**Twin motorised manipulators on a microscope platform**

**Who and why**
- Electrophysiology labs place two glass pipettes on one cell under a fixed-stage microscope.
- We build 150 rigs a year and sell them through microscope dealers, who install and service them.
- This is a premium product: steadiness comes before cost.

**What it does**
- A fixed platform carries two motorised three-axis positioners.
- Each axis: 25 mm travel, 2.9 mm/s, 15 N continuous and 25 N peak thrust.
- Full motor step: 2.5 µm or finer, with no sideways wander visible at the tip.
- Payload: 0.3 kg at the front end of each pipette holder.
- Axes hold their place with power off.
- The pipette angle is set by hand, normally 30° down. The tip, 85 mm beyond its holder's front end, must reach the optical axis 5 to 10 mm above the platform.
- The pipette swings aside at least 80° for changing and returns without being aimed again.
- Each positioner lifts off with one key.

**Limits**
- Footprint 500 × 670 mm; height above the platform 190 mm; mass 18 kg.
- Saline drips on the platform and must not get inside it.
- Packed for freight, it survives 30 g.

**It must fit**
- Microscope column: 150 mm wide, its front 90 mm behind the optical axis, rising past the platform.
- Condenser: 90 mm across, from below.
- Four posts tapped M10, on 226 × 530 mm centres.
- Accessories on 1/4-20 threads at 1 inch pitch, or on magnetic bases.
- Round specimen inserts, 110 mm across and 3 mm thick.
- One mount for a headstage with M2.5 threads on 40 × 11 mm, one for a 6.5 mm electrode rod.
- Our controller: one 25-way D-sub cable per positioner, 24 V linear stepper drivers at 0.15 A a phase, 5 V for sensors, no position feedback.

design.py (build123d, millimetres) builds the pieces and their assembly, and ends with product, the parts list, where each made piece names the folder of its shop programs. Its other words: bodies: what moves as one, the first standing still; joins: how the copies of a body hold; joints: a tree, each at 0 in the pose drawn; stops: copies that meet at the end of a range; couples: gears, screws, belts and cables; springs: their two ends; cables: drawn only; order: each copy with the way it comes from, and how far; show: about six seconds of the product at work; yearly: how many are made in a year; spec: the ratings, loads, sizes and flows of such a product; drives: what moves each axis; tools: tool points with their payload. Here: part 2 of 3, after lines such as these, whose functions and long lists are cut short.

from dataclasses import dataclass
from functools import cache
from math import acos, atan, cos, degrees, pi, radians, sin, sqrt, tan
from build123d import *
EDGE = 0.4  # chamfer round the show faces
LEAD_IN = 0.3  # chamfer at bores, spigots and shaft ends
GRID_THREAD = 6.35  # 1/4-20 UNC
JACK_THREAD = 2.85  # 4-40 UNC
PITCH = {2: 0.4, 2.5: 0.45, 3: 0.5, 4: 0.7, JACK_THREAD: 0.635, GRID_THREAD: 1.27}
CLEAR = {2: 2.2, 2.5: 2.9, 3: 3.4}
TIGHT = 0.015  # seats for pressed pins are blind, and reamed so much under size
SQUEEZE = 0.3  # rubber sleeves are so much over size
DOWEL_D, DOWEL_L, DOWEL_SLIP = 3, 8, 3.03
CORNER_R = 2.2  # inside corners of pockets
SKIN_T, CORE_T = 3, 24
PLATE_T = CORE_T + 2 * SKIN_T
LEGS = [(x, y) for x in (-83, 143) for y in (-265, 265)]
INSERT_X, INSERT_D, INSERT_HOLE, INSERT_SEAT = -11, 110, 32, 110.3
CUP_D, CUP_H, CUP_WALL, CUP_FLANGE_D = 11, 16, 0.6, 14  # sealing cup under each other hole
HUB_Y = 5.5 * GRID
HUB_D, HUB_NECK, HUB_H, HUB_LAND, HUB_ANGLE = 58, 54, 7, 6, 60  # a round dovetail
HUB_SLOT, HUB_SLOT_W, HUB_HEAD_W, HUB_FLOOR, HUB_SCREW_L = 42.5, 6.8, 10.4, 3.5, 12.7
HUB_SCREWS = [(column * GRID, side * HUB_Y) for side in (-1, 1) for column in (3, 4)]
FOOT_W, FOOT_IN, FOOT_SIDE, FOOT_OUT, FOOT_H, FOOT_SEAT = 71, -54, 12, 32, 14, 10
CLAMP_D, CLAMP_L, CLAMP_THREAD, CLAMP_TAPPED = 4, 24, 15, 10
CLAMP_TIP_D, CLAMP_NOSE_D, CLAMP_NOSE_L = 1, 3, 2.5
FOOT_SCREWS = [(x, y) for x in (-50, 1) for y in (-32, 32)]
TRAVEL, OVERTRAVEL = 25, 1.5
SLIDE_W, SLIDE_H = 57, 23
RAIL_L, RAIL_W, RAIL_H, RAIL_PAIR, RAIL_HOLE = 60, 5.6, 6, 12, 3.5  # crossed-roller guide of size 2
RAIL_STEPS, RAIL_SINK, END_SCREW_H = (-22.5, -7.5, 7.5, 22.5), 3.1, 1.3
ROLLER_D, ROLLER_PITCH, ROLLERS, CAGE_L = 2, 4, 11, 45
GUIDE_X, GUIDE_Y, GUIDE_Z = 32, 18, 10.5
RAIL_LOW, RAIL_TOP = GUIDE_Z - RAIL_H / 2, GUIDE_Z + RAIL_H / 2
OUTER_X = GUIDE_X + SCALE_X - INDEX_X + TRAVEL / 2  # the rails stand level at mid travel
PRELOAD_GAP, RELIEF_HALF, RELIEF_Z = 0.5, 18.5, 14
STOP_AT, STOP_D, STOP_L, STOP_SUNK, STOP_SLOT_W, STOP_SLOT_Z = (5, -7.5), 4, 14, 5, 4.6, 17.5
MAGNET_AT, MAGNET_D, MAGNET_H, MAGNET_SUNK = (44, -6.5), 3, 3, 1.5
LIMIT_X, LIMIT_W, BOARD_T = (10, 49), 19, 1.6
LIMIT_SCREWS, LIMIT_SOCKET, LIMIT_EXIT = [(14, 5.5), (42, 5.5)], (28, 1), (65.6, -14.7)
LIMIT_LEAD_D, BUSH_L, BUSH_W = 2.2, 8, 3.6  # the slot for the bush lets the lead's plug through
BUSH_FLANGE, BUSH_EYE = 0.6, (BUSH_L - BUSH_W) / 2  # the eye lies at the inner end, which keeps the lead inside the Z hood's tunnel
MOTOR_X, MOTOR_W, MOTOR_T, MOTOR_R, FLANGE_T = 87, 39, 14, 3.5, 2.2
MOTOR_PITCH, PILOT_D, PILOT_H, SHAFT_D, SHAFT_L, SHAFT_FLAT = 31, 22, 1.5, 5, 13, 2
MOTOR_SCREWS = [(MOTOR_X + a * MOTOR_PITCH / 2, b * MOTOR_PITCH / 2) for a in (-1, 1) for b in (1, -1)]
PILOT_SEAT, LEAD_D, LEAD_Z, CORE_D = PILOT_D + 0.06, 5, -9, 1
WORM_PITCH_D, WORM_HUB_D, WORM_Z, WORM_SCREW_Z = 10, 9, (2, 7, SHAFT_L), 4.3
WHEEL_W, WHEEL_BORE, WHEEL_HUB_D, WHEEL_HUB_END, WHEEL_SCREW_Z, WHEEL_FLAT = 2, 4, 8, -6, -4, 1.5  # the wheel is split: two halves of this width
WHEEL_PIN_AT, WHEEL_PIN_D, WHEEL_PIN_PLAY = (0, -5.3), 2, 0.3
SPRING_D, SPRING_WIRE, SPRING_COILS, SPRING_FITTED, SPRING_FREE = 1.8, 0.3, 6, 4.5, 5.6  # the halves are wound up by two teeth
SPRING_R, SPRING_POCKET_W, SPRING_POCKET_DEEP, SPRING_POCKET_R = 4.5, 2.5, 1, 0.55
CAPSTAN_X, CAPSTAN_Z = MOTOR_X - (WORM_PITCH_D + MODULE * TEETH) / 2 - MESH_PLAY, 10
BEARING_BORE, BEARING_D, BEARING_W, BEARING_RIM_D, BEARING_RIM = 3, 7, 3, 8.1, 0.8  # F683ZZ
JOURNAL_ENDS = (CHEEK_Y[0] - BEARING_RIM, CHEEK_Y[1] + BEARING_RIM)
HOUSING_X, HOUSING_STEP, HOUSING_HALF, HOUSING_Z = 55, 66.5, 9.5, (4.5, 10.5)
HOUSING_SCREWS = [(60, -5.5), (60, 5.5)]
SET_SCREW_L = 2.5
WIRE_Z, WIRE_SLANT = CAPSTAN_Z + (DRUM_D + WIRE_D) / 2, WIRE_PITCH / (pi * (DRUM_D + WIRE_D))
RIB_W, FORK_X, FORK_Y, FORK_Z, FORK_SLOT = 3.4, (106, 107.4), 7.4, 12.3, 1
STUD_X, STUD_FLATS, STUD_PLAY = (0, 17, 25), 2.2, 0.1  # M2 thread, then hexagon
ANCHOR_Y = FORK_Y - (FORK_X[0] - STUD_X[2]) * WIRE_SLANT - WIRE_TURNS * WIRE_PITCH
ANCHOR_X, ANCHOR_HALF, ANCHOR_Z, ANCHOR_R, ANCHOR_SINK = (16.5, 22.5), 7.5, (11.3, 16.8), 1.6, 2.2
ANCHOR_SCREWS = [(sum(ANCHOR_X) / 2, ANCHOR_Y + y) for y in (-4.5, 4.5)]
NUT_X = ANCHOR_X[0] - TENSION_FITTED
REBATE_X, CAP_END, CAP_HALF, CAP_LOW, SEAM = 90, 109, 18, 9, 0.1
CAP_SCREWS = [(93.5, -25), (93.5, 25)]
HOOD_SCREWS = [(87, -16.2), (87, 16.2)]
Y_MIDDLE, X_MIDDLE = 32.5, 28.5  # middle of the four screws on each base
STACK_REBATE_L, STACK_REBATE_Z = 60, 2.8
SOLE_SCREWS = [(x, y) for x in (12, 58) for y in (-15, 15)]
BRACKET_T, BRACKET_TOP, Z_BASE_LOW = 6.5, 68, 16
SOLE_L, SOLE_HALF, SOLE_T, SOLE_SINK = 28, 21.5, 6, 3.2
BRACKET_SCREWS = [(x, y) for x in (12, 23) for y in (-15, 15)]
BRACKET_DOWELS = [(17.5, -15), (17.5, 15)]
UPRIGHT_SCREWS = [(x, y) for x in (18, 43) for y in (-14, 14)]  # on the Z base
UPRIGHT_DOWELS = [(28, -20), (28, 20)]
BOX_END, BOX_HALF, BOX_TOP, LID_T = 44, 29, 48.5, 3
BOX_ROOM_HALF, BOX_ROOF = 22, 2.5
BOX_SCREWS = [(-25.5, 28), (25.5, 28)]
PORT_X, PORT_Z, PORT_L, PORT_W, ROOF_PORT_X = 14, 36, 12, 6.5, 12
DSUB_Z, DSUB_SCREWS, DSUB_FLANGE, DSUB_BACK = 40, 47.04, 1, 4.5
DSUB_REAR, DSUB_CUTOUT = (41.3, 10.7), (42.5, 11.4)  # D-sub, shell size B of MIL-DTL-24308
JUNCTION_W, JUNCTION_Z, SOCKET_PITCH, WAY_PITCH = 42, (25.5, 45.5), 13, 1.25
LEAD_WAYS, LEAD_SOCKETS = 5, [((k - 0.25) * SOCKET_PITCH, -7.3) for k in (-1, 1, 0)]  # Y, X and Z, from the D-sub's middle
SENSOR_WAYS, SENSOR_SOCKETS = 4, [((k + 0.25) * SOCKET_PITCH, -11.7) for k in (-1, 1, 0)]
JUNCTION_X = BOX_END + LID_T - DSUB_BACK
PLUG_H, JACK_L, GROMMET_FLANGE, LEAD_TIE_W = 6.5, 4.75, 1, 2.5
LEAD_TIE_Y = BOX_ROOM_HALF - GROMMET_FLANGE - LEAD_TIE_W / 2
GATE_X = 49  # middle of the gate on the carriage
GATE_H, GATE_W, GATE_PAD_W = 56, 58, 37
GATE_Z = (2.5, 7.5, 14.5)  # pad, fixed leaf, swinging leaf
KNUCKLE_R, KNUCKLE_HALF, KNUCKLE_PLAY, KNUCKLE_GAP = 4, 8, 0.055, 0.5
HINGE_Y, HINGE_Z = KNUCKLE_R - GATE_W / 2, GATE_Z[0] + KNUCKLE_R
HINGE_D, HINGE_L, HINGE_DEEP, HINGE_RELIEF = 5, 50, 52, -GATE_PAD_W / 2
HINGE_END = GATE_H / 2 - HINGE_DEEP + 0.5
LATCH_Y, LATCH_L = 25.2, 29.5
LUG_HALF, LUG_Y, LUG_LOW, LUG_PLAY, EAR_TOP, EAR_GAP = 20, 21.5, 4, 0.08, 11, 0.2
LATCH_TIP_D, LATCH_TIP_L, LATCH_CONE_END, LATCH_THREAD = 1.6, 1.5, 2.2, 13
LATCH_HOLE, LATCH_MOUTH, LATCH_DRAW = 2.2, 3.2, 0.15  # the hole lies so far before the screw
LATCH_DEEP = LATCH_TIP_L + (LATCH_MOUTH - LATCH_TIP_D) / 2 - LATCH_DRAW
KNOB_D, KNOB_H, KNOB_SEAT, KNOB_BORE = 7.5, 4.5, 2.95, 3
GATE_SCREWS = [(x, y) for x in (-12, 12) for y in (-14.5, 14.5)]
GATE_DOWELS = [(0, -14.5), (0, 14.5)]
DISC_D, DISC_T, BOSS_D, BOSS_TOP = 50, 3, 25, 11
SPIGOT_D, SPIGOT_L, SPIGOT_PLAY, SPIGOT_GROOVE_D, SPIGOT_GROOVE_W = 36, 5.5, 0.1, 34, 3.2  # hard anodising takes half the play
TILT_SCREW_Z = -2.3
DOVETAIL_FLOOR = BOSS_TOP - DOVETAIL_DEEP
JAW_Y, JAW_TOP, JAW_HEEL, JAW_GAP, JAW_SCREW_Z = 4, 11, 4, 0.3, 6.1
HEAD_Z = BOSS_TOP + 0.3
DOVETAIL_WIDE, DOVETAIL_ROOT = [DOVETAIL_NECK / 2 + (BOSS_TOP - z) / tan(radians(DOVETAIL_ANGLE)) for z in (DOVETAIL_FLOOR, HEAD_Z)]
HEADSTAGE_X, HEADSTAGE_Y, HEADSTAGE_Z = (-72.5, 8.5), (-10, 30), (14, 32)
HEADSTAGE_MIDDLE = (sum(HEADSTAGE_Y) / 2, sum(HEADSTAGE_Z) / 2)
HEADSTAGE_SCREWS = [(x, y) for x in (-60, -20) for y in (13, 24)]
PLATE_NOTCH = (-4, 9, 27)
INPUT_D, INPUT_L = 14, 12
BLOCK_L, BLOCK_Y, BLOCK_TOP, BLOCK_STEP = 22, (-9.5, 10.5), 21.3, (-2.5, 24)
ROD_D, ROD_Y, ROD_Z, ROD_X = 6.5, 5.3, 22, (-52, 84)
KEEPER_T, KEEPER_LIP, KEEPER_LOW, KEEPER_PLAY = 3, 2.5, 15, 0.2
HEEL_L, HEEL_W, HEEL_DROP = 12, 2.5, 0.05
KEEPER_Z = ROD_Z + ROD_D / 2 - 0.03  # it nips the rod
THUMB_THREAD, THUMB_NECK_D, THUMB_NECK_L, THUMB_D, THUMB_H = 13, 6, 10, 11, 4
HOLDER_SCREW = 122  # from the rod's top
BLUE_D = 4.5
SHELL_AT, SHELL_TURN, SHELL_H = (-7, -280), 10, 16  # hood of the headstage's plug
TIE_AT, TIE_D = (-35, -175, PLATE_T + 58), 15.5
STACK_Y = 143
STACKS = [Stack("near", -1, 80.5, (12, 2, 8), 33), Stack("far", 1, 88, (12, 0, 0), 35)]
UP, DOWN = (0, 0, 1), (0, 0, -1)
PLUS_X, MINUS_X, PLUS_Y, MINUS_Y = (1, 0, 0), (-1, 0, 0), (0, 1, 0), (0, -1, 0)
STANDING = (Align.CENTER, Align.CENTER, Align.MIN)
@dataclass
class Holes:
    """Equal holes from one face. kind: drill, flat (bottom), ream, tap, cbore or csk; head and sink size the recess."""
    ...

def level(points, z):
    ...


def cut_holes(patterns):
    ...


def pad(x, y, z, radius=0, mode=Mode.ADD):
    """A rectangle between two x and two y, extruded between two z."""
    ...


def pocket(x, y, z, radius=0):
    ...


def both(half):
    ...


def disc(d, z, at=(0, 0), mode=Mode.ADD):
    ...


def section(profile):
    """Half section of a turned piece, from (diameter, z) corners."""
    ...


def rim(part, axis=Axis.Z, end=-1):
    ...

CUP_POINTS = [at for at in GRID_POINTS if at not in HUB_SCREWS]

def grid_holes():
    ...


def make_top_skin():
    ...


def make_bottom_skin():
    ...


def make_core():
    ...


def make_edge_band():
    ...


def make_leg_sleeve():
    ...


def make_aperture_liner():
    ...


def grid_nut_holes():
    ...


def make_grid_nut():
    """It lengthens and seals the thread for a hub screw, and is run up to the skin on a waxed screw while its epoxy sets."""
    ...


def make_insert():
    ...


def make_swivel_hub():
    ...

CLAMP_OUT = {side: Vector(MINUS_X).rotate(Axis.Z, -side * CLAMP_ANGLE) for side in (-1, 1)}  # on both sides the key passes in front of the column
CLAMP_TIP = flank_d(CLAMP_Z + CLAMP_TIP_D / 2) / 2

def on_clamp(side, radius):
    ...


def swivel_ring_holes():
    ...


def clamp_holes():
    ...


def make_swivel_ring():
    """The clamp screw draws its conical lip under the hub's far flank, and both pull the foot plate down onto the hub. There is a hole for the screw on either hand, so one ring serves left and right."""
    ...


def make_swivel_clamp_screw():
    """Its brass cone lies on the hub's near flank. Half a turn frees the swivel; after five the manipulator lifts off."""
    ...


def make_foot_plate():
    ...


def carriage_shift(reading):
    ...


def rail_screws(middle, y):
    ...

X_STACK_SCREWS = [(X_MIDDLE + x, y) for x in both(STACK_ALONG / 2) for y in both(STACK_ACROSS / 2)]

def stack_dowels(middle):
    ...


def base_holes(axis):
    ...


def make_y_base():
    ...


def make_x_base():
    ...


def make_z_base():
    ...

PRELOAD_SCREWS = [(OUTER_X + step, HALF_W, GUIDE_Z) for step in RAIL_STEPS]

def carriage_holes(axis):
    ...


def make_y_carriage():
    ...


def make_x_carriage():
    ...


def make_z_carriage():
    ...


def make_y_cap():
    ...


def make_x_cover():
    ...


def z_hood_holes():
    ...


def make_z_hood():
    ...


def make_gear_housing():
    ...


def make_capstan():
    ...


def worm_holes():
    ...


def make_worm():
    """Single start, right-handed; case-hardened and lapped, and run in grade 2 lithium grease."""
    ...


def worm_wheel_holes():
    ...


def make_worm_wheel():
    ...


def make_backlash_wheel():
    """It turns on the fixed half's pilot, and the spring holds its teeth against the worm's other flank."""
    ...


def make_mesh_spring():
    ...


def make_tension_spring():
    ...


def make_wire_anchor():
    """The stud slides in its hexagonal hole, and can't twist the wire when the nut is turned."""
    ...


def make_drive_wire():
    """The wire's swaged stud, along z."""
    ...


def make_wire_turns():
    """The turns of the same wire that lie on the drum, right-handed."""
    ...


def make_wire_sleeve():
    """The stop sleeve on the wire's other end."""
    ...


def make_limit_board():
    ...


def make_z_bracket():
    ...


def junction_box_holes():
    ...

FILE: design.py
def make_junction_box():
    with BuildPart() as part:
        pad((BRACKET_T, BOX_END), both(BOX_HALF), (SLIDE_H, BOX_TOP))
        with BuildSketch(Plane.XY.offset(SLIDE_H)):  # way in for the Z lead
            SlotCenterPoint((BRACKET_T, 0), (ROOF_PORT_X, 0), PORT_W)
        extrude(amount=BOX_TOP, mode=Mode.SUBTRACT)
        chamfer(rim(part), EDGE)
        pocket((BRACKET_T, BOX_END), both(BOX_ROOM_HALF), (SLIDE_H, BOX_TOP - BOX_ROOF))
        with BuildSketch(Plane.XZ):  # ways in for the X and Y leads, on either side
            with Locations((PORT_X, PORT_Z)):
                SlotOverall(PORT_L, PORT_W)
        extrude(amount=BOX_HALF, both=True, mode=Mode.SUBTRACT)
        cut_holes(junction_box_holes())
    return part.part


def box_lid_holes():
    face = BOX_END + LID_T
    return [
        Holes("drill", CLEAR[2.5], [(face, y, z) for y, z in BOX_SCREWS], MINUS_X, LID_T),
        Holes("tap", JACK_THREAD, [(face, y, DSUB_Z) for y in both(DSUB_SCREWS / 2)], MINUS_X, LID_T),
    ]


def make_box_lid():
    with BuildPart() as part:
        pad((BOX_END, BOX_END + LID_T), both(BOX_HALF), (SLIDE_H + SEAM, BOX_TOP))
        chamfer(rim(part, Axis.X), EDGE)
        with BuildSketch(Plane.YZ.offset(BOX_END)):
            with Locations((0, DSUB_Z)):
                RectangleRounded(*DSUB_CUTOUT, CORNER_R)
        extrude(amount=LID_T, mode=Mode.SUBTRACT)
        cut_holes(box_lid_holes())
    return part.part


def make_junction_board():
    """Its origin is the middle of the D-sub's pins."""
    with BuildPart() as part:
        pad(both(JUNCTION_W / 2), [z - DSUB_Z for z in JUNCTION_Z], (0, BOARD_T))
    return part.part


# ---------------------------------------------------------------- swing gate
def fixed_leaf_holes():
    return [
        Holes("csk", CLEAR[3], level(GATE_SCREWS, GATE_Z[1]), DOWN, GATE_Z[1], head=6.9),
        Holes("ream", DOWEL_SLIP, level(GATE_DOWELS, 0), UP, GATE_Z[1]),
        Holes("ream", HINGE_D + 0.03, [(GATE_H / 2, HINGE_Y, HINGE_Z)], MINUS_X, HINGE_DEEP, blind=True),
        *[Holes("tap", 3, [(side * GATE_H / 2, LATCH_Y, GATE_Z[1])], (-side, 0, 0), GATE_H / 2 - LUG_HALF - LUG_PLAY) for side in (1, -1)],
    ]


def make_fixed_leaf():
    """The hinge pin runs in both knuckles. There is an ear for the latch screw at each end, so one gate serves left and right."""
    back, face, _ = GATE_Z
    with BuildPart() as part:
        pad(both(GATE_H / 2), both(GATE_PAD_W / 2), (0, back))
        pad(both(GATE_H / 2), (HINGE_Y, GATE_W / 2), (back, face))
        with BuildSketch(Plane.YZ):
            with Locations((HINGE_Y, HINGE_Z)):
                Circle(KNUCKLE_R)
                Rectangle(2 * KNUCKLE_R, KNUCKLE_R, align=(Align.CENTER, Align.MAX))
        extrude(amount=GATE_H / 2, both=True)
        pocket(both(KNUCKLE_HALF), (-GATE_W, HINGE_RELIEF), (0, EAR_TOP), CORNER_R)
        pad(both(GATE_H / 2), (LUG_Y, GATE_W / 2), (face, EAR_TOP))
        pocket(both(LUG_HALF + LUG_PLAY), (LUG_Y - CORNER_R, GATE_W), (0, EAR_TOP), CORNER_R)
        chamfer(part.edges().group_by(Axis.Z)[-1], LEAD_IN)
        cut_holes(fixed_leaf_holes())
    return part.part


def swing_leaf_holes():
    knuckle = KNUCKLE_HALF - KNUCKLE_PLAY
    return [
        Holes("ream", HINGE_D - TIGHT, [(knuckle, HINGE_Y, HINGE_Z)], MINUS_X, 2 * knuckle),
        Holes("tap", 3, [(0, -GATE_W / 2, GATE_Z[2] + TILT_SCREW_Z)], PLUS_Y, (GATE_W - SPIGOT_GROOVE_D) / 2),
        *[Holes("csk", LATCH_HOLE, [(side * LUG_HALF, LATCH_Y, GATE_Z[1] + LATCH_DRAW)], (-side, 0, 0), 3.5, blind=True, head=LATCH_MOUTH) for side in (1, -1)],
    ]


def make_swing_leaf():
    """The hinge pin is tight in its eye. The latch screw presses its lug down onto the lower ear, the way that the head's weight does."""
    back, inside, face = GATE_Z
    knuckle = KNUCKLE_HALF - KNUCKLE_PLAY
    with BuildPart() as part:
        pad(both(GATE_H / 2), both(GATE_W / 2), (inside, face))
        Hole(SPIGOT_D / 2)
        chamfer(part.faces().sort_by(Axis.Z)[-1].edges(), LEAD_IN)
        with BuildSketch(Plane.YZ) as eye:
            with Locations((HINGE_Y, back)):
                Rectangle(2 * KNUCKLE_R, inside - back, align=(Align.CENTER, Align.MIN))
            fillet(eye.vertices().group_by(Axis.Y)[0].sort_by(Axis.X)[-1], KNUCKLE_R)
        extrude(amount=knuckle, both=True)
        pad(both(LUG_HALF), (LUG_Y, GATE_W / 2), (LUG_LOW, inside))
        for side in (-1, 1):  # room for the fixed knuckles and ears
            pocket((side * knuckle, side * GATE_H), (-GATE_W, HINGE_RELIEF), (inside, HINGE_Z + KNUCKLE_R + KNUCKLE_GAP), CORNER_R)
            pocket((side * LUG_HALF, side * GATE_H), (LUG_Y - CORNER_R, GATE_W), (inside, EAR_TOP + EAR_GAP), CORNER_R)
        cut_holes(swing_leaf_holes())
    return part.part


def latch_profile():
    return [(LATCH_TIP_D - 2 * LEAD_IN, 0), (LATCH_TIP_D, LEAD_IN), (LATCH_TIP_D, LATCH_TIP_L), (3, LATCH_CONE_END), (3, LATCH_L)]


def make_latch_screw():
    """Its point enters the lug, and its cone bears on the back of the hole's mouth, which draws the gate shut. The top is knurled for the knob."""
    with BuildPart() as part:
        revolve(section([(0, 0), *latch_profile(), (0, LATCH_L)]), Axis.Z)
    return part.part


def make_latch_knob():
    with BuildPart() as part:
        disc(KNOB_D, (0, KNOB_H))
        chamfer(part.edges().filter_by(GeomType.CIRCLE), EDGE)
        Hole(KNOB_SEAT / 2, KNOB_BORE)
    return part.part


# ---------------------------------------------------------------- tilting head
def dovetail():
    with BuildSketch(Plane.YZ) as outline:
        Polygon((-DOVETAIL_WIDE, DOVETAIL_FLOOR), (DOVETAIL_WIDE, DOVETAIL_FLOOR), (DOVETAIL_ROOT, HEAD_Z), (-DOVETAIL_ROOT, HEAD_Z), align=None)
    return outline.sketch


def tilt_disc_holes():
    return [Holes("tap", 3, [(0, JAW_Y, JAW_SCREW_Z)], MINUS_Y, 6.5, blind=True)]


SPIGOT_GROOVE = (TILT_SCREW_Z - SPIGOT_GROOVE_W / 2, TILT_SCREW_Z + SPIGOT_GROOVE_W / 2)


def spigot_profile():
    spigot = SPIGOT_D - SPIGOT_PLAY
    return [(spigot - 2 * LEAD_IN, -SPIGOT_L), (spigot, LEAD_IN - SPIGOT_L), (spigot, 0), (DISC_D, 0)]


def disc_profile():
    return [(DISC_D, DISC_T - EDGE), (DISC_D - 2 * EDGE, DISC_T), (BOSS_D, DISC_T), (BOSS_D, BOSS_TOP)]


def make_tilt_disc():
    low, high = SPIGOT_GROOVE
    with BuildPart() as part:
        revolve(section([(0, -SPIGOT_L), *spigot_profile(), *disc_profile(), (0, BOSS_TOP)]), Axis.Z)
        revolve(section([(SPIGOT_GROOVE_D, low), (SPIGOT_D, low), (SPIGOT_D, high), (SPIGOT_GROOVE_D, high)]), Axis.Z, mode=Mode.SUBTRACT)
        extrude(dovetail(), amount=BOSS_D, both=True, mode=Mode.SUBTRACT)
        pocket(both(BOSS_D), (JAW_Y, BOSS_D), (DISC_T, BOSS_TOP))
        cut_holes(tilt_disc_holes())
    return part.part


def dovetail_jaw_holes():
    return [Holes("drill", 3.2, [(0, JAW_TOP, JAW_SCREW_Z)], MINUS_Y, JAW_TOP - JAW_Y)]


def make_dovetail_jaw():
    """It rocks on its heel, so the screw presses its flank onto the dovetail."""
    with BuildPart() as part:
        disc(BOSS_D, (DISC_T, BOSS_TOP))
        pad(both(BOSS_D), (JAW_Y, JAW_TOP), (DISC_T, BOSS_TOP), mode=Mode.INTERSECT)
        pocket(both(BOSS_D), (0, JAW_Y + JAW_GAP), (JAW_HEEL, BOSS_TOP))
        extrude(dovetail(), amount=BOSS_D, both=True, mode=Mode.SUBTRACT)
        cut_holes(dovetail_jaw_holes())
    return part.part


def dovetail_plate_holes():
    return [Holes("csk", CLEAR[2.5], level(HEADSTAGE_SCREWS, HEAD_Z), UP, HEADSTAGE_Z[0] - HEAD_Z, head=5.8)]


def make_dovetail_plate():
    with BuildPart() as part:
        pad(HEADSTAGE_X, HEADSTAGE_Y, (HEAD_Z, HEADSTAGE_Z[0]))
        for end in HEADSTAGE_X:
            extrude(dovetail(), amount=end)
        pocket((PLATE_NOTCH[0], BOSS_D), PLATE_NOTCH[1:], (HEAD_Z, HEADSTAGE_Z[0]), CORNER_R)
        cut_holes(dovetail_plate_holes())
    return part.part


def rod_block_holes():
    return [Holes("tap", 3, [(0, 0, BLOCK_TOP)], DOWN, 8, blind=True)]


def make_rod_block():
    with BuildPart() as part:
        pad(both(BLOCK_L / 2), BLOCK_Y, (HEAD_Z, BLOCK_TOP))
        pad(both(BLOCK_L / 2), (BLOCK_Y[0], BLOCK_STEP[0]), (BLOCK_TOP, BLOCK_STEP[1]))
        pad(both(HEEL_L / 2), (BLOCK_Y[0], BLOCK_Y[0] + HEEL_W), (BLOCK_STEP[1], KEEPER_Z - HEEL_DROP))  # heel for the keeper
        extrude(dovetail(), amount=BLOCK_L / 2, both=True)
        with BuildSketch(Plane.YZ):  # V groove for the rod
            with Locations((ROD_Y, ROD_Z)):
                Rectangle(ROD_D, ROD_D, rotation=45)
        extrude(amount=BLOCK_L / 2, both=True, mode=Mode.SUBTRACT)
        cut_holes(rod_block_holes())
    return part.part


def rod_keeper_holes():
    return [Holes("drill", CLEAR[3], [(0, 0, KEEPER_Z)], UP, KEEPER_T)]


def make_rod_keeper():
    """A strap: it meets the rod first and rocks 0.2 degrees onto the block's heel, so the screw only pulls. The lip keeps it from turning."""
    lip = BLOCK_Y[0] - KEEPER_PLAY
    with BuildPart() as part:
        pad(both(BLOCK_L / 2), (lip - KEEPER_LIP, BLOCK_Y[1] - 1), (KEEPER_Z, KEEPER_Z + KEEPER_T))
        pad(both(BLOCK_L / 2), (lip - KEEPER_LIP, lip), (KEEPER_LOW, KEEPER_Z))
        cut_holes(rod_keeper_holes())
    return part.part


def thumbscrew_profile():
    top = THUMB_NECK_L + THUMB_H
    return [
        (3 - 2 * EDGE, -THUMB_THREAD), (3, EDGE - THUMB_THREAD), (3, 0), (THUMB_NECK_D, 0), (THUMB_NECK_D, THUMB_NECK_L),
        (THUMB_D - 2 * EDGE, THUMB_NECK_L), (THUMB_D, THUMB_NECK_L + EDGE), (THUMB_D, top - EDGE), (THUMB_D - 2 * EDGE, top),
    ]


def make_rod_thumbscrew():
    with BuildPart() as part:
        revolve(section([(0, -THUMB_THREAD), *thumbscrew_profile(), (0, THUMB_NECK_L + THUMB_H)]), Axis.Z)
    return part.part


# ---------------------------------------------------------------- bought units
def make_sealing_cup():
    """Bonded under a grid hole, it keeps spilt saline out of the core."""
    bore = CUP_D - 2 * CUP_WALL
    with BuildPart() as part:
        revolve(section([(0, -CUP_H), (CUP_D, -CUP_H), (CUP_D, -CUP_WALL), (CUP_FLANGE_D, -CUP_WALL), (CUP_FLANGE_D, 0), (bore, 0), (bore, CUP_WALL - CUP_H), (0, CUP_WALL - CUP_H)]), Axis.Z)
    return part.part


def guide_rail(side, hole):
    """A rail on this side of the rollers' line, which is the x axis. Its counterbores face away from its seat."""
    with BuildPart() as part:
        pad(both(RAIL_L / 2), (side * (RAIL_PAIR / 2 - RAIL_W), side * RAIL_PAIR / 2), both(RAIL_H / 2))
        with BuildSketch(Plane.YZ):
            Rectangle(ROLLER_D + 0.02, ROLLER_D + 0.02, rotation=45)
        extrude(amount=RAIL_L / 2, both=True, mode=Mode.SUBTRACT)
        cut_holes([Holes("cbore", hole, [(step, side * RAIL_HOLE, -side * RAIL_H / 2) for step in RAIL_STEPS], (0, 0, side), RAIL_H, head=4.4, sink=2)])
        for end in (-1, 1):  # end screws
            with Locations(Plane((end * RAIL_L / 2, side * 2.3, 0), z_dir=(end, 0, 0)).location):
                Cylinder(2.1, END_SCREW_H, align=STANDING)
    return part.part


def make_inner_rail():
    return guide_rail(-1, 2.55)


def make_outer_rail():
    return guide_rail(1, 3)


def make_roller_cage():
    with BuildPart() as part:
        Box(CAGE_L, 0.5, RAIL_H - 0.6)
        with Locations(*[Location(((k - (ROLLERS - 1) / 2) * ROLLER_PITCH, 0, 0), (45 * (-1) ** k, 0, 0)) for k in range(ROLLERS)]):
            Cylinder(ROLLER_D / 2, ROLLER_D - 0.2)
    return part.part


def make_motor_flange():
    with BuildPart() as part:
        pad(both(MOTOR_W / 2), both(MOTOR_W / 2), (-FLANGE_T, 0), MOTOR_R)
        disc(PILOT_D, (0, PILOT_H))
        chamfer(rim(part), LEAD_IN)
        Hole(SHAFT_D / 2 + 0.03)
        with GridLocations(MOTOR_PITCH, MOTOR_PITCH, 2, 2):
            Hole(CLEAR[3] / 2)
    return part.part


def make_motor_stator():
    """The lead leaves toward -x."""
    back = -MOTOR_T - 1.3
    with BuildPart() as part:
        pad(both(MOTOR_W / 2), both(MOTOR_W / 2), (-MOTOR_T, -FLANGE_T), MOTOR_R)
        disc(36, (back, -MOTOR_T))
        chamfer(rim(part, end=0), 0.6)
        for outer, inner in ((16, 14), (12, 8.5)):  # the rear bearing and its shield
            revolve(section([(inner, back), (outer, back), (outer, back + 0.5), (inner, back + 0.5)]), Axis.Z, mode=Mode.SUBTRACT)
        disc(PILOT_D + 0.4, (-MOTOR_T + 3, -FLANGE_T), mode=Mode.SUBTRACT)
        Hole(SHAFT_D / 2 + 0.03)
        with GridLocations(MOTOR_PITCH, MOTOR_PITCH, 2, 2):
            Hole(CLEAR[3] / 2)
        cut_holes([Holes("flat", LEAD_D + 0.4, [(-MOTOR_W / 2, 0, LEAD_Z)], PLUS_X, 3)])
    return part.part


def make_motor_rotor():
    with BuildPart() as part:
        disc(SHAFT_D, (-MOTOR_T - 1, SHAFT_L))
        chamfer(part.edges().filter_by(GeomType.CIRCLE), LEAD_IN)
        disc(PILOT_D, (-MOTOR_T + 3.1, -FLANGE_T - 0.1))
        pocket((SHAFT_FLAT, SHAFT_D), both(SHAFT_D), (WORM_Z[0], SHAFT_L))
    return part.part


def make_bearing_outer():
    with BuildPart() as part:
        revolve(section([(5, 0), (BEARING_RIM_D, 0), (BEARING_RIM_D, BEARING_RIM), (BEARING_D, BEARING_RIM), (BEARING_D, BEARING_W - 0.2), (BEARING_D - 0.4, BEARING_W), (5, BEARING_W), (4.36, BEARING_W - 0.3), (4.36, 0.3)]), Axis.Z)
    return part.part


def make_bearing_inner():
    with BuildPart() as part:
        disc(4.3, (0, BEARING_W))
        Hole(BEARING_BORE / 2)
    return part.part


def make_limit_socket():
    """JST SH, four ways, open toward +x."""
    with BuildPart() as part:
        pad((-1.7, 2.6), both(3), (0, 2.9))
        pocket((-0.5, 2.6), both(2.5), (0.4, 2.5))
    return part.part


def make_limit_plug():
    with BuildPart() as part:
        pad((-0.5, 4.5), both(2.5 + TIGHT), (0.4, 2.5))
        pad((3.5, 4.5), both(3.5), (0.4, 2.5))
    return part.part


def make_lead_bush():
    """Slit along one side, so it goes round the finished lead."""
    with BuildPart() as part:
        for over, height in ((SQUEEZE, -HOUSING_Z[0]), (1.2, BUSH_FLANGE)):
            with BuildSketch():
                SlotOverall(BUSH_L + over, BUSH_W + over, rotation=90)
            extrude(amount=height)
        with Locations((0, BUSH_EYE)):
            Hole(LIMIT_LEAD_D / 2 + 0.2)
        pocket((0, BUSH_W), [BUSH_EYE + y for y in both(SEAM / 2)], both(HOUSING_Z[0]))
    return part.part


def make_port_grommet():
    """Its flange lies inside the box."""
    with BuildPart() as part:
        with BuildSketch():
            SlotOverall(PORT_L + SQUEEZE, PORT_W + SQUEEZE)
        extrude(amount=BOX_HALF - BOX_ROOM_HALF)
        with BuildSketch():
            SlotOverall(PORT_L + 2.4, PORT_W + 2.4)
        extrude(amount=-GROMMET_FLANGE)
        with BuildSketch():
            SlotOverall(PORT_L - 1.4, PORT_W - 1.4)
        extrude(amount=BOX_HALF, both=True, mode=Mode.SUBTRACT)
    return part.part


def make_lead_tie():
    """Drawn tight round the X and Y leads, it takes their pull against the grommet."""
    length = PORT_L - PORT_W + LEAD_D
    with BuildPart() as part:
        with BuildSketch():
            SlotOverall(length + 2, LEAD_D + 2)
            with Locations((0, LEAD_D / 2)):
                RectangleRounded(4.5, 3.8, 0.8, align=(Align.CENTER, Align.MIN))
            SlotOverall(length, LEAD_D, mode=Mode.SUBTRACT)
        extrude(amount=LEAD_TIE_W / 2, both=True)
    return part.part


def header(ways):
    """PicoBlade, with its key slot."""
    pins = (ways - 1) * WAY_PITCH / 2
    with BuildPart() as part:
        pad(both(pins + 1.5), both(1.6), (0, 4.7))
        pocket(both(pins + 0.9), both(1.1), (1, 4.7))
        pocket(both(pins - 0.6), (0, 1.6), (2, 4.7))
    return part.part


def header_plug(ways):
    pins = (ways - 1) * WAY_PITCH / 2
    with BuildPart() as part:
        pad(both(pins + 0.9 + TIGHT), both(1.1), (1, 4.7))
        pad(both(pins - 0.7), (0, 1.6), (2.2, 4.7))
        pad(both(pins + 1.5), both(1.6), (4.7, PLUG_H))
    return part.part


def make_lead_socket():
    return header(LEAD_WAYS)


def make_lead_plug():
    return header_plug(LEAD_WAYS)


def make_sensor_socket():
    return header(SENSOR_WAYS)


def make_sensor_plug():
    return header_plug(SENSOR_WAYS)


def d_outline(width, height, plane):
    with BuildSketch(plane) as outline:
        Trapezoid(width, height, 80, rotation=180)
        fillet(outline.vertices(), height / 3.5)
    return outline.sketch


def dsub_pins(count):
    rows = ((count + 1) // 2, 1.42), (count // 2, -1.42)
    return [((k - (n - 1) / 2) * 2.77, y) for n, y in rows for k in range(n)]


def dsub_nose():
    """The insert's front, with the collar that the shell is closed round."""
    with BuildPart() as part:
        extrude(d_outline(38.2, 7, Plane.XY), amount=DSUB_FLANGE + 6)
        pad(both(20.5), both(5), (0.3, DSUB_FLANGE - 0.3))
    return part.part


def make_dsub_shell():
    with BuildPart() as part:
        pad(both(26.5), both(6.25), (0, DSUB_FLANGE), 1)
        extrude(d_outline(39.2, 7.9, Plane.XY), amount=DSUB_FLANGE + 6)
        add(dsub_nose(), mode=Mode.SUBTRACT)
        with GridLocations(DSUB_SCREWS, 0, 2, 1):
            Hole(1.55)
    return part.part


def make_dsub_insert():
    with BuildPart() as part:
        pad(*[both(size / 2) for size in DSUB_REAR], (-DSUB_BACK, 0), CORNER_R)
        add(dsub_nose())
        cut_holes([Holes("flat", 1.1, level(dsub_pins(25), DSUB_FLANGE + 6), DOWN, 5)])
    return part.part


def make_jack_screw():
    with BuildPart() as part:
        with BuildSketch():
            RegularPolygon(4.75 / 2, 6, major_radius=False)
        extrude(amount=6)
        disc(JACK_THREAD, (-JACK_L, 0))
        disc(JACK_THREAD, (2, 6), mode=Mode.SUBTRACT)
    return part.part


def headstage_holes():
    return [Holes("tap", 2.5, level(HEADSTAGE_SCREWS, HEADSTAGE_Z[0]), UP, 5, blind=True)]


def make_headstage():
    with BuildPart() as part:
        pad(HEADSTAGE_X, HEADSTAGE_Y, HEADSTAGE_Z)
        chamfer(part.edges(), EDGE)
        with Locations(Plane((HEADSTAGE_X[1], *HEADSTAGE_MIDDLE), z_dir=PLUS_X).location):  # cable bush
            Cylinder(3.6, 1.5, align=STANDING)
            Cylinder(BLUE_D / 2 + 0.1, 1.5, align=STANDING, mode=Mode.SUBTRACT)
        cut_holes(headstage_holes())
    return part.part


def make_input_connector():
    with BuildPart() as part:
        disc(INPUT_D, (0, INPUT_L - 3))
        fillet(rim(part), 1.5)
        disc(9, (0, INPUT_L))
        disc(1.5, (2, INPUT_L), mode=Mode.SUBTRACT)
    return part.part


def make_ground_socket():
    with BuildPart() as part:
        disc(3, (0, 1))
        Hole(0.6)
    return part.part


def make_plug_hood():
    """Die-cast hood of a 15-way D-sub plug; the cable enters at x = 0."""
    half = [(0, 8), (14.5, 19.5), (41, 19.5), (41, 18), (46, 18)]
    face = Plane.YZ.offset(half[-1][0])
    with BuildPart() as part:
        with BuildSketch() as outline:
            Polygon(*[(x, -y) for x, y in half], *half[::-1], align=None)
        extrude(amount=SHELL_H / 2, both=True)
        chamfer(rim(part) + rim(part, end=0), 1)
        with BuildSketch() as seam:  # between the two half shells
            add(outline.sketch)
            offset(amount=-0.3, kind=Kind.INTERSECTION, mode=Mode.SUBTRACT)
        extrude(seam.sketch, amount=0.15, both=True, mode=Mode.SUBTRACT)
        with BuildSketch(Plane.XY.offset(SHELL_H / 2)):  # nut pockets
            with Locations((10, -10), (10, 10)):
                RegularPolygon(2.8, 6)
                Circle(1.2, mode=Mode.SUBTRACT)
        extrude(amount=-2, mode=Mode.SUBTRACT)
        with BuildSketch(Plane.XY.offset(SHELL_H / 2)):  # cable clamp's hump and grip ribs
            Polygon((1, -5), (10, -5), (15, -1), (15, 1), (10, 5), (1, 5), align=None)
            for side in (-1, 1):
                with Locations((37, side * 14), (36, side * 2.4), (17, side * 13)):
                    Rectangle(7, 0.8, rotation=-side * 50)
            with Locations((43.5, 0)):  # row of studs along the mouth
                with GridLocations(0, 4, 1, 8):
                    Rectangle(1.6, 2.6)
        extrude(amount=0.5)
        for side in (-1, 1):  # locking clips and their screws
            pad((34, 41), (side * 19, side * 23.5), both(5.5), 1)
            with Locations(Plane((30, side * 21.3, 0), z_dir=PLUS_X).location):
                Cylinder(2.3, 4, align=STANDING)
                Cylinder(JACK_THREAD / 2, 16, align=STANDING)
        extrude(d_outline(26.5, 9, face), amount=2)
        extrude(d_outline(25.5, 8.2, face.offset(2)), amount=-6, mode=Mode.SUBTRACT)
        with BuildSketch(face.offset(-4)):
            with Locations(*dsub_pins(15)):
                Circle(0.5)
        extrude(amount=5)
    return part.part


def make_plug_bush():
    with BuildPart() as part:
        disc(12, (0, 2))
        chamfer(rim(part), 0.8)
        Hole(BLUE_D / 2 + 0.1)
    return part.part


def make_cable_tie():
    with BuildPart() as part:
        disc(TIE_D + 2.4, both(1.8))
        pad((TIE_D / 2, TIE_D / 2 + 4.6), both(3.2), both(3.1), 1)
        Hole(TIE_D / 2)
    return part.part


def electrode_holder_holes():
    return [Holes("tap", 3, [(3.5, 0, HOLDER_SCREW)], MINUS_X, 3.5)]


def make_electrode_holder():
    length = ROD_X[1] - ROD_X[0]
    with BuildPart() as part:
        revolve(section([(0, 0), (ROD_D, 0), (ROD_D, 84), (8.5, 84), (8.5, 95), (5, 101), (5, 107), (7, 110), (7, length), (2, length), (2, 114), (0, 114)]), Axis.Z)
        cut_holes(electrode_holder_holes())
    return part.part


def make_holder_screw():
    with BuildPart() as part:
        revolve(section([(0, 0), (3, 0), (3, 4.5), (7, 4.5), (7, 7), (5, 7), (5, 9.5), (10, 9.5), (10, 14), (0, 14)]), Axis.Z)
    return part.part


def make_solder_tag():
    with BuildPart() as part:
        with BuildSketch():
            Circle(2.75)
            SlotCenterPoint((3, 0), (6, 0), 3)
            Circle(1.6, mode=Mode.SUBTRACT)
            with Locations((6, 0)):
                Circle(0.7, mode=Mode.SUBTRACT)
        extrude(amount=TAG_T)
    return part.part


# ---------------------------------------------------------------- standard parts
TAG_T, NUT_H, FLUSH = 0.3, 1.6, 0.1


def shank(d, length):
    tip = 0.12 * d
    return [(0, -length), (d - 2 * tip, -length), (d, tip - length)]


def hex_socket(across, top, depth):
    with BuildSketch(Plane.XY.offset(top)) as key:
        RegularPolygon(across / 2, 6, major_radius=False)
    extrude(key.sketch, amount=-depth, mode=Mode.SUBTRACT)


@cache
def make_cap_screw(d, length):
    head, high, key = {2: (3.8, 2, 1.5), 3: (5.5, 3, 2.5), GRID_THREAD: (9.5, 3.2, 3.2)}[d]
    with BuildPart() as part:
        revolve(section([*shank(d, length), (d, 0), (head, 0), (head, 0.9 * high), (head - 0.2 * high, high), (0, high)]), Axis.Z)
        hex_socket(key, high, 0.55 * high)
    return part.part


@cache
def make_button_screw(d, length):
    head, high, key = {2.5: (4.7, 1.4, 1.5), 3: (5.7, 1.65, 2)}[d]
    with BuildPart() as part:
        revolve(section([*shank(d, length), (d, 0), (head, 0), (head, high), (0, high)]), Axis.Z)
        fillet(rim(part), 0.85 * high)
        hex_socket(key, high, 0.7 * high)
    return part.part


@cache
def make_pan_screw(d, length):
    head, high = {2: (4, 1.6), 2.5: (5, 2.1), 3: (5.6, 2.4)}[d]
    with BuildPart() as part:
        revolve(section([*shank(d, length), (d, 0), (head, 0), (head, high), (0, high)]), Axis.Z)
        fillet(rim(part), 0.5 * high)
        with BuildSketch(Plane.XY.offset(high)):
            Rectangle(0.95 * d, 0.7)
            Rectangle(0.7, 0.95 * d)
        extrude(amount=-0.55 * high, mode=Mode.SUBTRACT)
    return part.part


@cache
def make_countersunk_screw(d, length):
    head = 2.24 * d
    with BuildPart() as part:
        revolve(section([*shank(d, length), (d, (d - head) / 2), (head, 0), (0, 0)]), Axis.Z)
        hex_socket(d - 1, 0, 0.44 * d)
    return part.part


@cache
def make_set_screw(d, length):
    with BuildPart() as part:
        revolve(section([*shank(d, length), (d, 0), (0, 0)]), Axis.Z)
        hex_socket(d / 2, 0, d / 2)
    return part.part


@cache
def make_pin(d, length):
    with BuildPart() as part:
        disc(d, (0, length))
        chamfer(part.edges().filter_by(GeomType.CIRCLE), d / 10)
    return part.part


def make_tension_nut():
    with BuildPart() as part:
        with BuildSketch():
            RegularPolygon(2, 6, major_radius=False)
        extrude(amount=NUT_H)
        Hole(1)
    return part.part


# ---------------------------------------------------------------- places
def frame(origin, z_dir=UP, x_dir=None):
    return Plane(origin, x_dir=x_dir, z_dir=z_dir).location


def point(place, *xyz):
    return [round(v, 3) for v in (place * Pos(*xyz)).position]


def way(place, direction):
    return [round(v, 5) for v in ((place * Pos(*direction)).position - place.position).normalized()]

@dataclass
class Slide:
    name: str
    axis: str
    reading: float
    base: Location
    lead_turn: float = 0  # the X motor is turned so that its lead leaves toward the stack's outer side

    def __post_init__(self):
        self.carriage = self.base * Pos(carriage_shift(self.reading), 0, 0)
        self.shaft = self.base * Pos(MOTOR_X, 0, 0)
        self.motor = self.shaft * Rot(0, 0, self.lead_turn)
        self.capstan = self.base * frame((CAPSTAN_X, 0, CAPSTAN_Z), PLUS_Y, PLUS_X)
        self.socket = self.base * Pos(*LIMIT_SOCKET, RAIL_LOW + BOARD_T)
        self.stud = self.carriage * frame((0, ANCHOR_Y, WIRE_Z), PLUS_X, PLUS_Y)
        self.run_on = ANCHOR_Y + (CAPSTAN_X - carriage_shift(self.reading) - STUD_X[2]) * WIRE_SLANT  # where the wire meets the drum
        self.turns = self.base * frame((CAPSTAN_X, self.run_on, CAPSTAN_Z), PLUS_Y, UP)

    def guides(self, share):
        """Both guides, for a part that makes this share of the carriage's travel."""
        x = GUIDE_X + share * (TRAVEL / 2 - self.reading)
        return [self.base * Location((x, side * GUIDE_Y, GUIDE_Z), (0, 0, 90 - 90 * side)) for side in (1, -1)]


class Manipulator:
    def __init__(self, stack):
        self.name, self.side = stack.name, stack.side
        side, deck = stack.side, PLATE_T + FOOT_SEAT + SLIDE_H
        self.foot = frame((stack.x, side * HUB_Y, PLATE_T), UP, (0, side, 0))
        self.y = Slide(f"{stack.name} Y", "Y", stack.readings[0], frame((stack.x, side * (STACK_Y - Y_MIDDLE), deck), DOWN, (0, side, 0)))
        self.x = Slide(f"{stack.name} X", "X", stack.readings[1], Pos(stack.x - X_MIDDLE, side * STACK_Y, deck), -90 * side)
        self.z = Slide(f"{stack.name} Z", "Z", stack.readings[2], self.x.carriage * frame((0, 0, Z_BASE_LOW), MINUS_X, UP))
        self.box = self.x.carriage
        self.dsub = self.box * frame((BOX_END + LID_T, 0, DSUB_Z), PLUS_X, PLUS_Y)
        self.board = self.box * frame((JUNCTION_X, 0, DSUB_Z), MINUS_X, MINUS_Y)
        self.sockets, self.sensor_sockets = [[self.board * Pos(*at, BOARD_T) for at in row] for row in (LEAD_SOCKETS, SENSOR_SOCKETS)]
        self.gate = self.z.carriage * Location((GATE_X, 0, SLIDE_H), (0, 0, 90 + 90 * side))
        self.latch = self.gate * frame((-side * (LUG_HALF - LATCH_DEEP), LATCH_Y, GATE_Z[1]), (-side, 0, 0))
        self.head = self.z.carriage * Location((GATE_X, 0, SLIDE_H + GATE_Z[2]), (0, 0, -90 - side * stack.tilt))


ARMS = NEAR, FAR = [Manipulator(stack) for stack in STACKS]
SLIDES = [slide for arm in ARMS for slide in (arm.y, arm.x, arm.z)]
CAPPED = [slide for slide in SLIDES if slide.axis != "Z"]
BEARINGS = [slide.capstan * frame((0, 0, end), inward) for slide in SLIDES for end, inward in zip(JOURNAL_ENDS, (UP, DOWN))]
PLUG = Location((*SHELL_AT, PLATE_T + SHELL_H / 2), (0, 0, SHELL_TURN))
HOLDER = FAR.head * frame((ROD_X[0], ROD_Y, ROD_Z), PLUS_X, UP)


def copies(piece, places):
    return [place * piece for place in places]


def seats(places, points, out=UP):
    """Fasteners at these points of each place, their heads toward out."""
    return [place * frame(at, out) for place in places for at in points]


def motor_screw_seats():
    """The first screw of each Y motor also holds the earth tag."""
    return [s.base * frame((x, y, -MOTOR_T - TAG_T * (s.axis == "Y" and k == 0)), DOWN) for s in SLIDES for k, (x, y) in enumerate(MOTOR_SCREWS)]


if __name__ == "__main__":
    bases, carriages = [s.base for s in SLIDES], [s.carriage for s in SLIDES]
    motors, shafts, capstans = [s.motor for s in SLIDES], [s.shaft for s in SLIDES], [s.capstan for s in SLIDES]
    feet, boxes, dsubs = [a.foot for a in ARMS], [a.box for a in ARMS], [a.dsub for a in ARMS]
    gates, heads, studs = [a.gate for a in ARMS], [a.head for a in ARMS], [s.stud for s in SLIDES]
    assembly = Compound(children=[
        make_bottom_skin(),  # Bottom skin-1
        Pos(0, 0, SKIN_T) * make_core(),  # Honeycomb core-1
        *copies(make_edge_band(), [Pos(0, 0, SKIN_T), frame((0, 0, SKIN_T + CORE_T), DOWN, PLUS_X)]),  # Edge band
        *copies(make_leg_sleeve(), [Pos(x, y, 0) for x, y in LEGS]),  # Leg sleeve
        Pos(INSERT_X, 0, 0) * make_aperture_liner(),  # Aperture liner-1
        Pos(0, 0, PLATE_T - SKIN_T) * make_top_skin(),  # Top skin-1
        *copies(make_grid_nut(), [Pos(x, y, PLATE_T - SKIN_T) for x, y in HUB_SCREWS]),  # Grid nut
        *copies(make_sealing_cup(), [Pos(x, y, PLATE_T - SKIN_T) for x, y in CUP_POINTS]),  # Sealing cup
        Pos(INSERT_X, 0, PLATE_T - SKIN_T) * make_insert(),  # Round insert-1
        *copies(make_swivel_hub(), feet),  # Swivel hub
        *copies(make_cap_screw(GRID_THREAD, HUB_SCREW_L), [Pos(x, y, PLATE_T + HUB_FLOOR) for x, y in HUB_SCREWS]),  # Hub screw
        *copies(make_swivel_ring(), feet),  # Swivel ring
        *copies(make_foot_plate(), feet),  # Foot plate
        *copies(make_cap_screw(3, 12), seats(feet, level(FOOT_SCREWS, FOOT_H))),  # Ring screw
        *copies(make_swivel_clamp_screw(), [a.foot * frame(on_clamp(a.side, CLAMP_TIP), CLAMP_OUT[a.side]) for a in ARMS]),  # Swivel clamp screw
        *copies(make_countersunk_screw(3, 8), seats([a.y.carriage for a in ARMS], level(SOLE_SCREWS, SLIDE_H + FOOT_SEAT - HUB_H - FLUSH))),  # Foot screw
        *copies(make_y_base(), [a.y.base for a in ARMS]),  # Y base
        *copies(make_x_base(), [a.x.base for a in ARMS]),  # X base
        *copies(make_z_base(), [a.z.base for a in ARMS]),  # Z base
        *copies(make_y_carriage(), [a.y.carriage for a in ARMS]),  # Y carriage
        *copies(make_x_carriage(), [a.x.carriage for a in ARMS]),  # X carriage
        *copies(make_z_carriage(), [a.z.carriage for a in ARMS]),  # Z carriage
        *copies(make_y_cap(), [a.y.carriage for a in ARMS]),  # Y cap
        *copies(make_x_cover(), [a.x.carriage for a in ARMS]),  # X cover
        *copies(make_z_hood(), [a.z.carriage for a in ARMS]),  # Z hood
        *copies(make_pan_screw(3, 12), seats([s.carriage for s in CAPPED], level(CAP_SCREWS, SLIDE_H))),  # Cover screw
        *copies(make_button_screw(2.5, 8), seats([a.z.carriage for a in ARMS], level(HOOD_SCREWS, SLIDE_H))),  # Hood screw
        *copies(make_inner_rail(), [place for s in SLIDES for place in s.guides(0)]),  # Inner rail
        *copies(make_roller_cage(), [place for s in SLIDES for place in s.guides(0.5)]),  # Roller cage
        *copies(make_outer_rail(), [place for s in SLIDES for place in s.guides(1)]),  # Outer rail
        *copies(make_cap_screw(2, 8), seats(bases, level(rail_screws(GUIDE_X, GUIDE_Y - RAIL_HOLE), RAIL_TOP - 2))),  # Inner rail screw
        *copies(make_cap_screw(3, 10), seats(carriages, level(rail_screws(OUTER_X, GUIDE_Y + RAIL_HOLE), SLIDE_H - RAIL_SINK))),  # Outer rail screw
        *copies(make_set_screw(3, 4), seats(carriages, [(x, y - PRELOAD_GAP, z) for x, y, z in PRELOAD_SCREWS], PLUS_Y)),  # Preload screw
        *copies(make_pin(STOP_D, STOP_L), seats(bases, [(*STOP_AT, RAIL_LOW - STOP_SUNK)])),  # Stop pin
        *copies(make_motor_flange(), motors),  # Motor flange
        *copies(make_motor_stator(), motors),  # Motor stator
        *copies(make_motor_rotor(), shafts),  # Motor rotor
        *copies(make_pan_screw(3, 20), motor_screw_seats()),  # Motor screw
        *copies(make_solder_tag(), [a.y.base * frame((*MOTOR_SCREWS[0], -MOTOR_T), DOWN, (1, 1.2, 0)) for a in ARMS]),  # Earth tag
        *copies(make_worm(), shafts),  # Worm
        *copies(make_set_screw(2, SET_SCREW_L), seats(shafts, [(SHAFT_FLAT + SET_SCREW_L, 0, WORM_SCREW_Z)], PLUS_X)),  # Worm set screw
        *copies(make_gear_housing(), bases),  # Gear housing
        *copies(make_capstan(), capstans),  # Capstan
        *copies(make_worm_wheel(), capstans),  # Worm wheel
        *copies(make_backlash_wheel(), capstans),  # Backlash wheel
        *copies(make_pin(WHEEL_PIN_D, 2 * WHEEL_W), seats(capstans, level([WHEEL_PIN_AT], -WHEEL_W))),  # Wheel pin
        *copies(make_set_screw(2, SET_SCREW_L), seats(capstans, [(0, -WHEEL_FLAT - SET_SCREW_L, WHEEL_SCREW_Z)], MINUS_Y)),  # Wheel set screw
        *copies(make_bearing_outer(), BEARINGS),  # Bearing outer ring
        *copies(make_bearing_inner(), BEARINGS),  # Bearing inner ring
        *copies(make_mesh_spring(), seats(capstans, [(-SPRING_FITTED / 2, SPRING_R, 0)], PLUS_X)),  # Mesh spring
        *copies(make_button_screw(3, 10), seats(bases, level(HOUSING_SCREWS, HOUSING_Z[1]))),  # Housing screw
        *copies(make_wire_anchor(), carriages),  # Wire anchor
        *copies(make_cap_screw(2, 6), seats(carriages, level(ANCHOR_SCREWS, ANCHOR_Z[0] + ANCHOR_SINK), DOWN)),  # Anchor screw
        *copies(make_drive_wire(), studs),  # Drive wire
        *copies(make_wire_turns(), [s.turns for s in SLIDES]),  # Wire turns
        *copies(make_wire_sleeve(), seats(carriages, [(FORK_X[1], FORK_Y, WIRE_Z)], PLUS_X)),  # Wire sleeve
        *copies(make_tension_spring(), seats(studs, [(0, 0, NUT_X)])),  # Tension spring
        *copies(make_tension_nut(), seats(studs, [(0, 0, NUT_X)], DOWN)),  # Tension nut
        *copies(make_limit_board(), [base * Pos(0, 0, RAIL_LOW) for base in bases]),  # Limit board
        *copies(make_limit_socket(), [s.socket for s in SLIDES]),  # Limit socket
        *copies(make_limit_plug(), [s.socket for s in SLIDES]),  # Limit plug
        *copies(make_lead_bush(), seats(bases, level([LIMIT_EXIT], HOUSING_Z[0]))),  # Lead bush
        *copies(make_pan_screw(2, 6), seats(bases, level(LIMIT_SCREWS, RAIL_LOW + BOARD_T))),  # Board screw
        *copies(make_pin(MAGNET_D, MAGNET_H), seats(carriages, [(*MAGNET_AT, RELIEF_Z + MAGNET_SUNK - MAGNET_H)])),  # Limit magnet
        *copies(make_countersunk_screw(2.5, 8), seats([a.x.base for a in ARMS], level(X_STACK_SCREWS, STACK_REBATE_Z - FLUSH))),  # Stack screw
        *copies(make_pin(DOWEL_D, DOWEL_L), seats([a.x.base for a in ARMS], level(stack_dowels(X_MIDDLE), -DOWEL_L / 2))),  # Stack dowel
        *copies(make_z_bracket(), boxes),  # Z bracket
        *copies(make_cap_screw(3, 8), seats(boxes, level(BRACKET_SCREWS, SLIDE_H + SOLE_T - SOLE_SINK))),  # Bracket screw
        *copies(make_pin(DOWEL_D, DOWEL_L), seats(boxes, level(BRACKET_DOWELS, SLIDE_H - DOWEL_L / 2))),  # Bracket dowel
        *copies(make_pan_screw(3, 12), seats([a.z.base for a in ARMS], level(UPRIGHT_SCREWS, -BRACKET_T), DOWN)),  # Upright screw
        *copies(make_pin(DOWEL_D, DOWEL_L), seats([a.z.base for a in ARMS], level(UPRIGHT_DOWELS, -DOWEL_L / 2))),  # Upright dowel
        *copies(make_junction_box(), boxes),  # Junction box
        *copies(make_port_grommet(), [a.box * frame((PORT_X, a.side * BOX_ROOM_HALF, PORT_Z), (0, a.side, 0), PLUS_X) for a in ARMS]),  # Port grommet
        *copies(make_lead_tie(), [a.box * frame((PORT_X, a.side * LEAD_TIE_Y, PORT_Z), MINUS_Y, PLUS_X) for a in ARMS]),  # Lead tie
        *copies(make_countersunk_screw(2.5, 12), seats(boxes, [(FLUSH, y, z) for y, z in BOX_SCREWS], MINUS_X)),  # Box screw
        *copies(make_box_lid(), boxes),  # Box lid
        *copies(make_pan_screw(2.5, 8), seats(boxes, [(BOX_END + LID_T, y, z) for y, z in BOX_SCREWS], PLUS_X)),  # Lid screw
        *copies(make_dsub_shell(), dsubs),  # D-sub shell
        *copies(make_dsub_insert(), dsubs),  # D-sub socket
        *copies(make_jack_screw(), seats(dsubs, [(x, 0, DSUB_FLANGE) for x in both(DSUB_SCREWS / 2)])),  # Jack screw
        *copies(make_junction_board(), [a.board for a in ARMS]),  # Junction board
        *copies(make_lead_socket(), NEAR.sockets + FAR.sockets),  # Lead socket
        *copies(make_lead_plug(), NEAR.sockets + FAR.sockets),  # Lead plug
        *copies(make_sensor_socket(), NEAR.sensor_sockets + FAR.sensor_sockets),  # Sensor socket
        *copies(make_sensor_plug(), NEAR.sensor_sockets + FAR.sensor_sockets),  # Sensor plug
        *copies(make_fixed_leaf(), gates),  # Fixed leaf
        *copies(make_countersunk_screw(3, 12), seats(gates, level(GATE_SCREWS, GATE_Z[1] - FLUSH))),  # Gate screw
        *copies(make_pin(DOWEL_D, DOWEL_L), seats(gates, level(GATE_DOWELS, -DOWEL_L / 2))),  # Gate dowel
        *copies(make_swing_leaf(), gates),  # Swing leaf
        *copies(make_pin(HINGE_D, HINGE_L), seats(gates, [(HINGE_END, HINGE_Y, HINGE_Z)], PLUS_X)),  # Hinge pin
        *copies(make_latch_screw(), [a.latch for a in ARMS]),  # Latch screw
        *copies(make_latch_knob(), [a.latch * Pos(0, 0, LATCH_L - KNOB_BORE) for a in ARMS]),  # Latch knob
        *copies(make_tilt_disc(), heads),  # Tilt disc
        *copies(make_set_screw(3, 12), seats(gates, [(0, -GATE_W / 2, GATE_Z[2] + TILT_SCREW_Z)], MINUS_Y)),  # Tilt set screw
        *copies(make_dovetail_jaw(), heads),  # Dovetail jaw
        *copies(make_button_screw(3, 12), seats(heads, [(0, JAW_TOP, JAW_SCREW_Z)], PLUS_Y)),  # Jaw screw
        NEAR.head * make_dovetail_plate(),  # Dovetail plate-1
        *copies(make_countersunk_screw(2.5, 6), seats([NEAR.head], level(HEADSTAGE_SCREWS, HEAD_Z + FLUSH), DOWN)),  # Headstage screw
        NEAR.head * make_headstage(),  # Headstage-1
        NEAR.head * frame((HEADSTAGE_X[0], *HEADSTAGE_MIDDLE), MINUS_X) * make_input_connector(),  # Input connector-1
        NEAR.head * frame((HEADSTAGE_X[1], HEADSTAGE_Y[1] - 9, HEADSTAGE_Z[0] + 3), PLUS_X) * make_ground_socket(),  # Ground socket-1
        PLUG * make_plug_hood(),  # Headstage plug-1
        PLUG * frame((0, 0, 0), MINUS_X) * make_plug_bush(),  # Plug bush-1
        frame(TIE_AT, PLUS_X, (0, 1, 0.7)) * make_cable_tie(),  # Cable tie-1
        FAR.head * make_rod_block(),  # Rod block-1
        FAR.head * make_rod_keeper(),  # Rod keeper-1
        FAR.head * Pos(0, 0, KEEPER_Z + KEEPER_T) * make_rod_thumbscrew(),  # Rod thumbscrew-1
        HOLDER * make_electrode_holder(),  # Electrode holder-1
        HOLDER * frame((0, 0, HOLDER_SCREW), PLUS_X) * make_holder_screw(),  # Holder screw-1
    ])


# ---------------------------------------------------------------- pieces
ALUMINIUM, BLACK, STAINLESS, FREE_CUTTING = "aluminium 6061-T6", "black anodised", "stainless steel 303", "free-cutting steel 11SMnPb30"


def thread(d, start, end, male=True):
    return {"male": male, "d": d, "pitch": PITCH[d], "from": list(start), "to": list(end)}


def tapped(patterns):
    return [thread(h.d, at, Vector(at) + Vector(h.way) * h.depth, False) for h in patterns if h.kind == "tap" for at in h.points]


def made(name, holes=(), material=ALUMINIUM, finish=BLACK, threads=()):
    return {name: {"folder": name.lower().replace(" ", "_"), "material": material, "finish": finish, "threads": [*tapped(holes), *threads]}}


def unit(bought, material, finish, grams, **more):
    return {"bought": bought, "material": material, "finish": finish, "grams": grams, **more}


GUIDE = "crossed-roller linear guide, size 2, 60 long, 11 rollers, with anti-creep rack and pinion"
MOTOR = "flat hybrid stepper motor 39 x 14, 1.8 deg, 0.5 A, 0.05 N m, D shaft 5, front bearing locked against end play for 50 N of thrust, screened lead"
BEARING = "flanged ball bearing F683ZZ 3 x 7 x 3"
ROPE = "pre-stretched stainless wire rope 0.4, 7 x 49, 140 N, with swaged M2 stud and stop sleeve"
DSUB = "D-sub socket, 25 ways, straight board pins, 3 A"
HEADSTAGE = "patch-clamp amplifier headstage, 15 V 0.5 W"
HEADSTAGE_PLUG = "D-sub plug, 15 ways, in a metal hood with cable clamp"
ELECTRODE = "acrylic electrode holder, 6.5 rod, with nylon thumbscrew"
STANDARD = {
    "Ring screw": "ISO4762 M3x12", "Foot screw": "ISO10642 M3x8", "Cover screw": "ISO7045 M3x12", "Hood screw": "ISO7380 M2.5x8",
    "Inner rail screw": "ISO4762 M2x8", "Outer rail screw": "ISO4762 M3x10", "Preload screw": "ISO4026 M3x4", "Stop pin": "ISO2338 4x14",
    "Motor screw": "ISO7045 M3x20", "Worm set screw": "ISO4026 M2x2.5", "Wheel set screw": "ISO4026 M2x2.5", "Wheel pin": "ISO2338 2x4",
    "Housing screw": "ISO7380 M3x10", "Anchor screw": "ISO4762 M2x6", "Tension nut": "ISO4032 M2", "Board screw": "ISO7045 M2x6",
    "Stack screw": "ISO10642 M2.5x8", "Stack dowel": "ISO2338 3x8", "Bracket screw": "ISO4762 M3x8",
    "Bracket dowel": "ISO2338 3x8", "Upright screw": "ISO7045 M3x12", "Upright dowel": "ISO2338 3x8", "Box screw": "ISO10642 M2.5x12",
    "Lid screw": "ISO7045 M2.5x8", "Gate screw": "ISO10642 M3x12", "Gate dowel": "ISO2338 3x8", "Hinge pin": "ISO2338 5x50",
    "Tilt set screw": "ISO4026 M3x12", "Jaw screw": "ISO7380 M3x12", "Headstage screw": "ISO10642 M2.5x6",
}
pieces = {
    **made("Top skin", grid_holes(), "stainless steel 430", "brushed stainless steel"),
    **made("Bottom skin", (), "stainless steel 430", "brushed stainless steel"),
    **made("Edge band", (), "ABS", "black plastic"),
    **made("Leg sleeve", (), FREE_CUTTING, "blackened steel"),
    **made("Grid nut", grid_nut_holes(), STAINLESS, "stainless steel"),
    **made("Aperture liner"), **made("Round insert"),
    **made("Swivel hub", (), FREE_CUTTING, "blackened steel"),
    **made("Swivel ring", swivel_ring_holes() + clamp_holes()), **made("Foot plate"),
    **made("Swivel clamp screw", (), "brass C360", "nickel", [thread(CLAMP_D, (0, 0, CLAMP_NOSE_L), (0, 0, CLAMP_THREAD))]),
    **made("Y base", base_holes("Y")), **made("X base", base_holes("X")), **made("Z base", base_holes("Z")),
    **made("Y carriage", carriage_holes("Y")), **made("X carriage", carriage_holes("X")), **made("Z carriage", carriage_holes("Z")),
    **made("Y cap"), **made("X cover"), **made("Z hood", z_hood_holes()),
    **made("Gear housing"),
    **made("Capstan", (), "stainless steel 420", "ground steel"),
    **made("Worm", worm_holes(), "case-hardening steel 16MnCr5", "polished steel"),
    **made("Worm wheel", worm_wheel_holes(), "phosphor bronze", "bronze"),
    **made("Backlash wheel", (), "phosphor bronze", "bronze"),
    **made("Mesh spring", (), "spring steel", "steel"), **made("Tension spring", (), "spring steel", "steel"),
    **made("Wire anchor", (), STAINLESS, "stainless steel"),
    **made("Limit board", (), "FR4", "green plastic"), **made("Junction board", (), "FR4", "green plastic"),
    **made("Z bracket"), **made("Junction box", junction_box_holes()), **made("Box lid", box_lid_holes()),
    **made("Fixed leaf", fixed_leaf_holes()), **made("Swing leaf", swing_leaf_holes()),
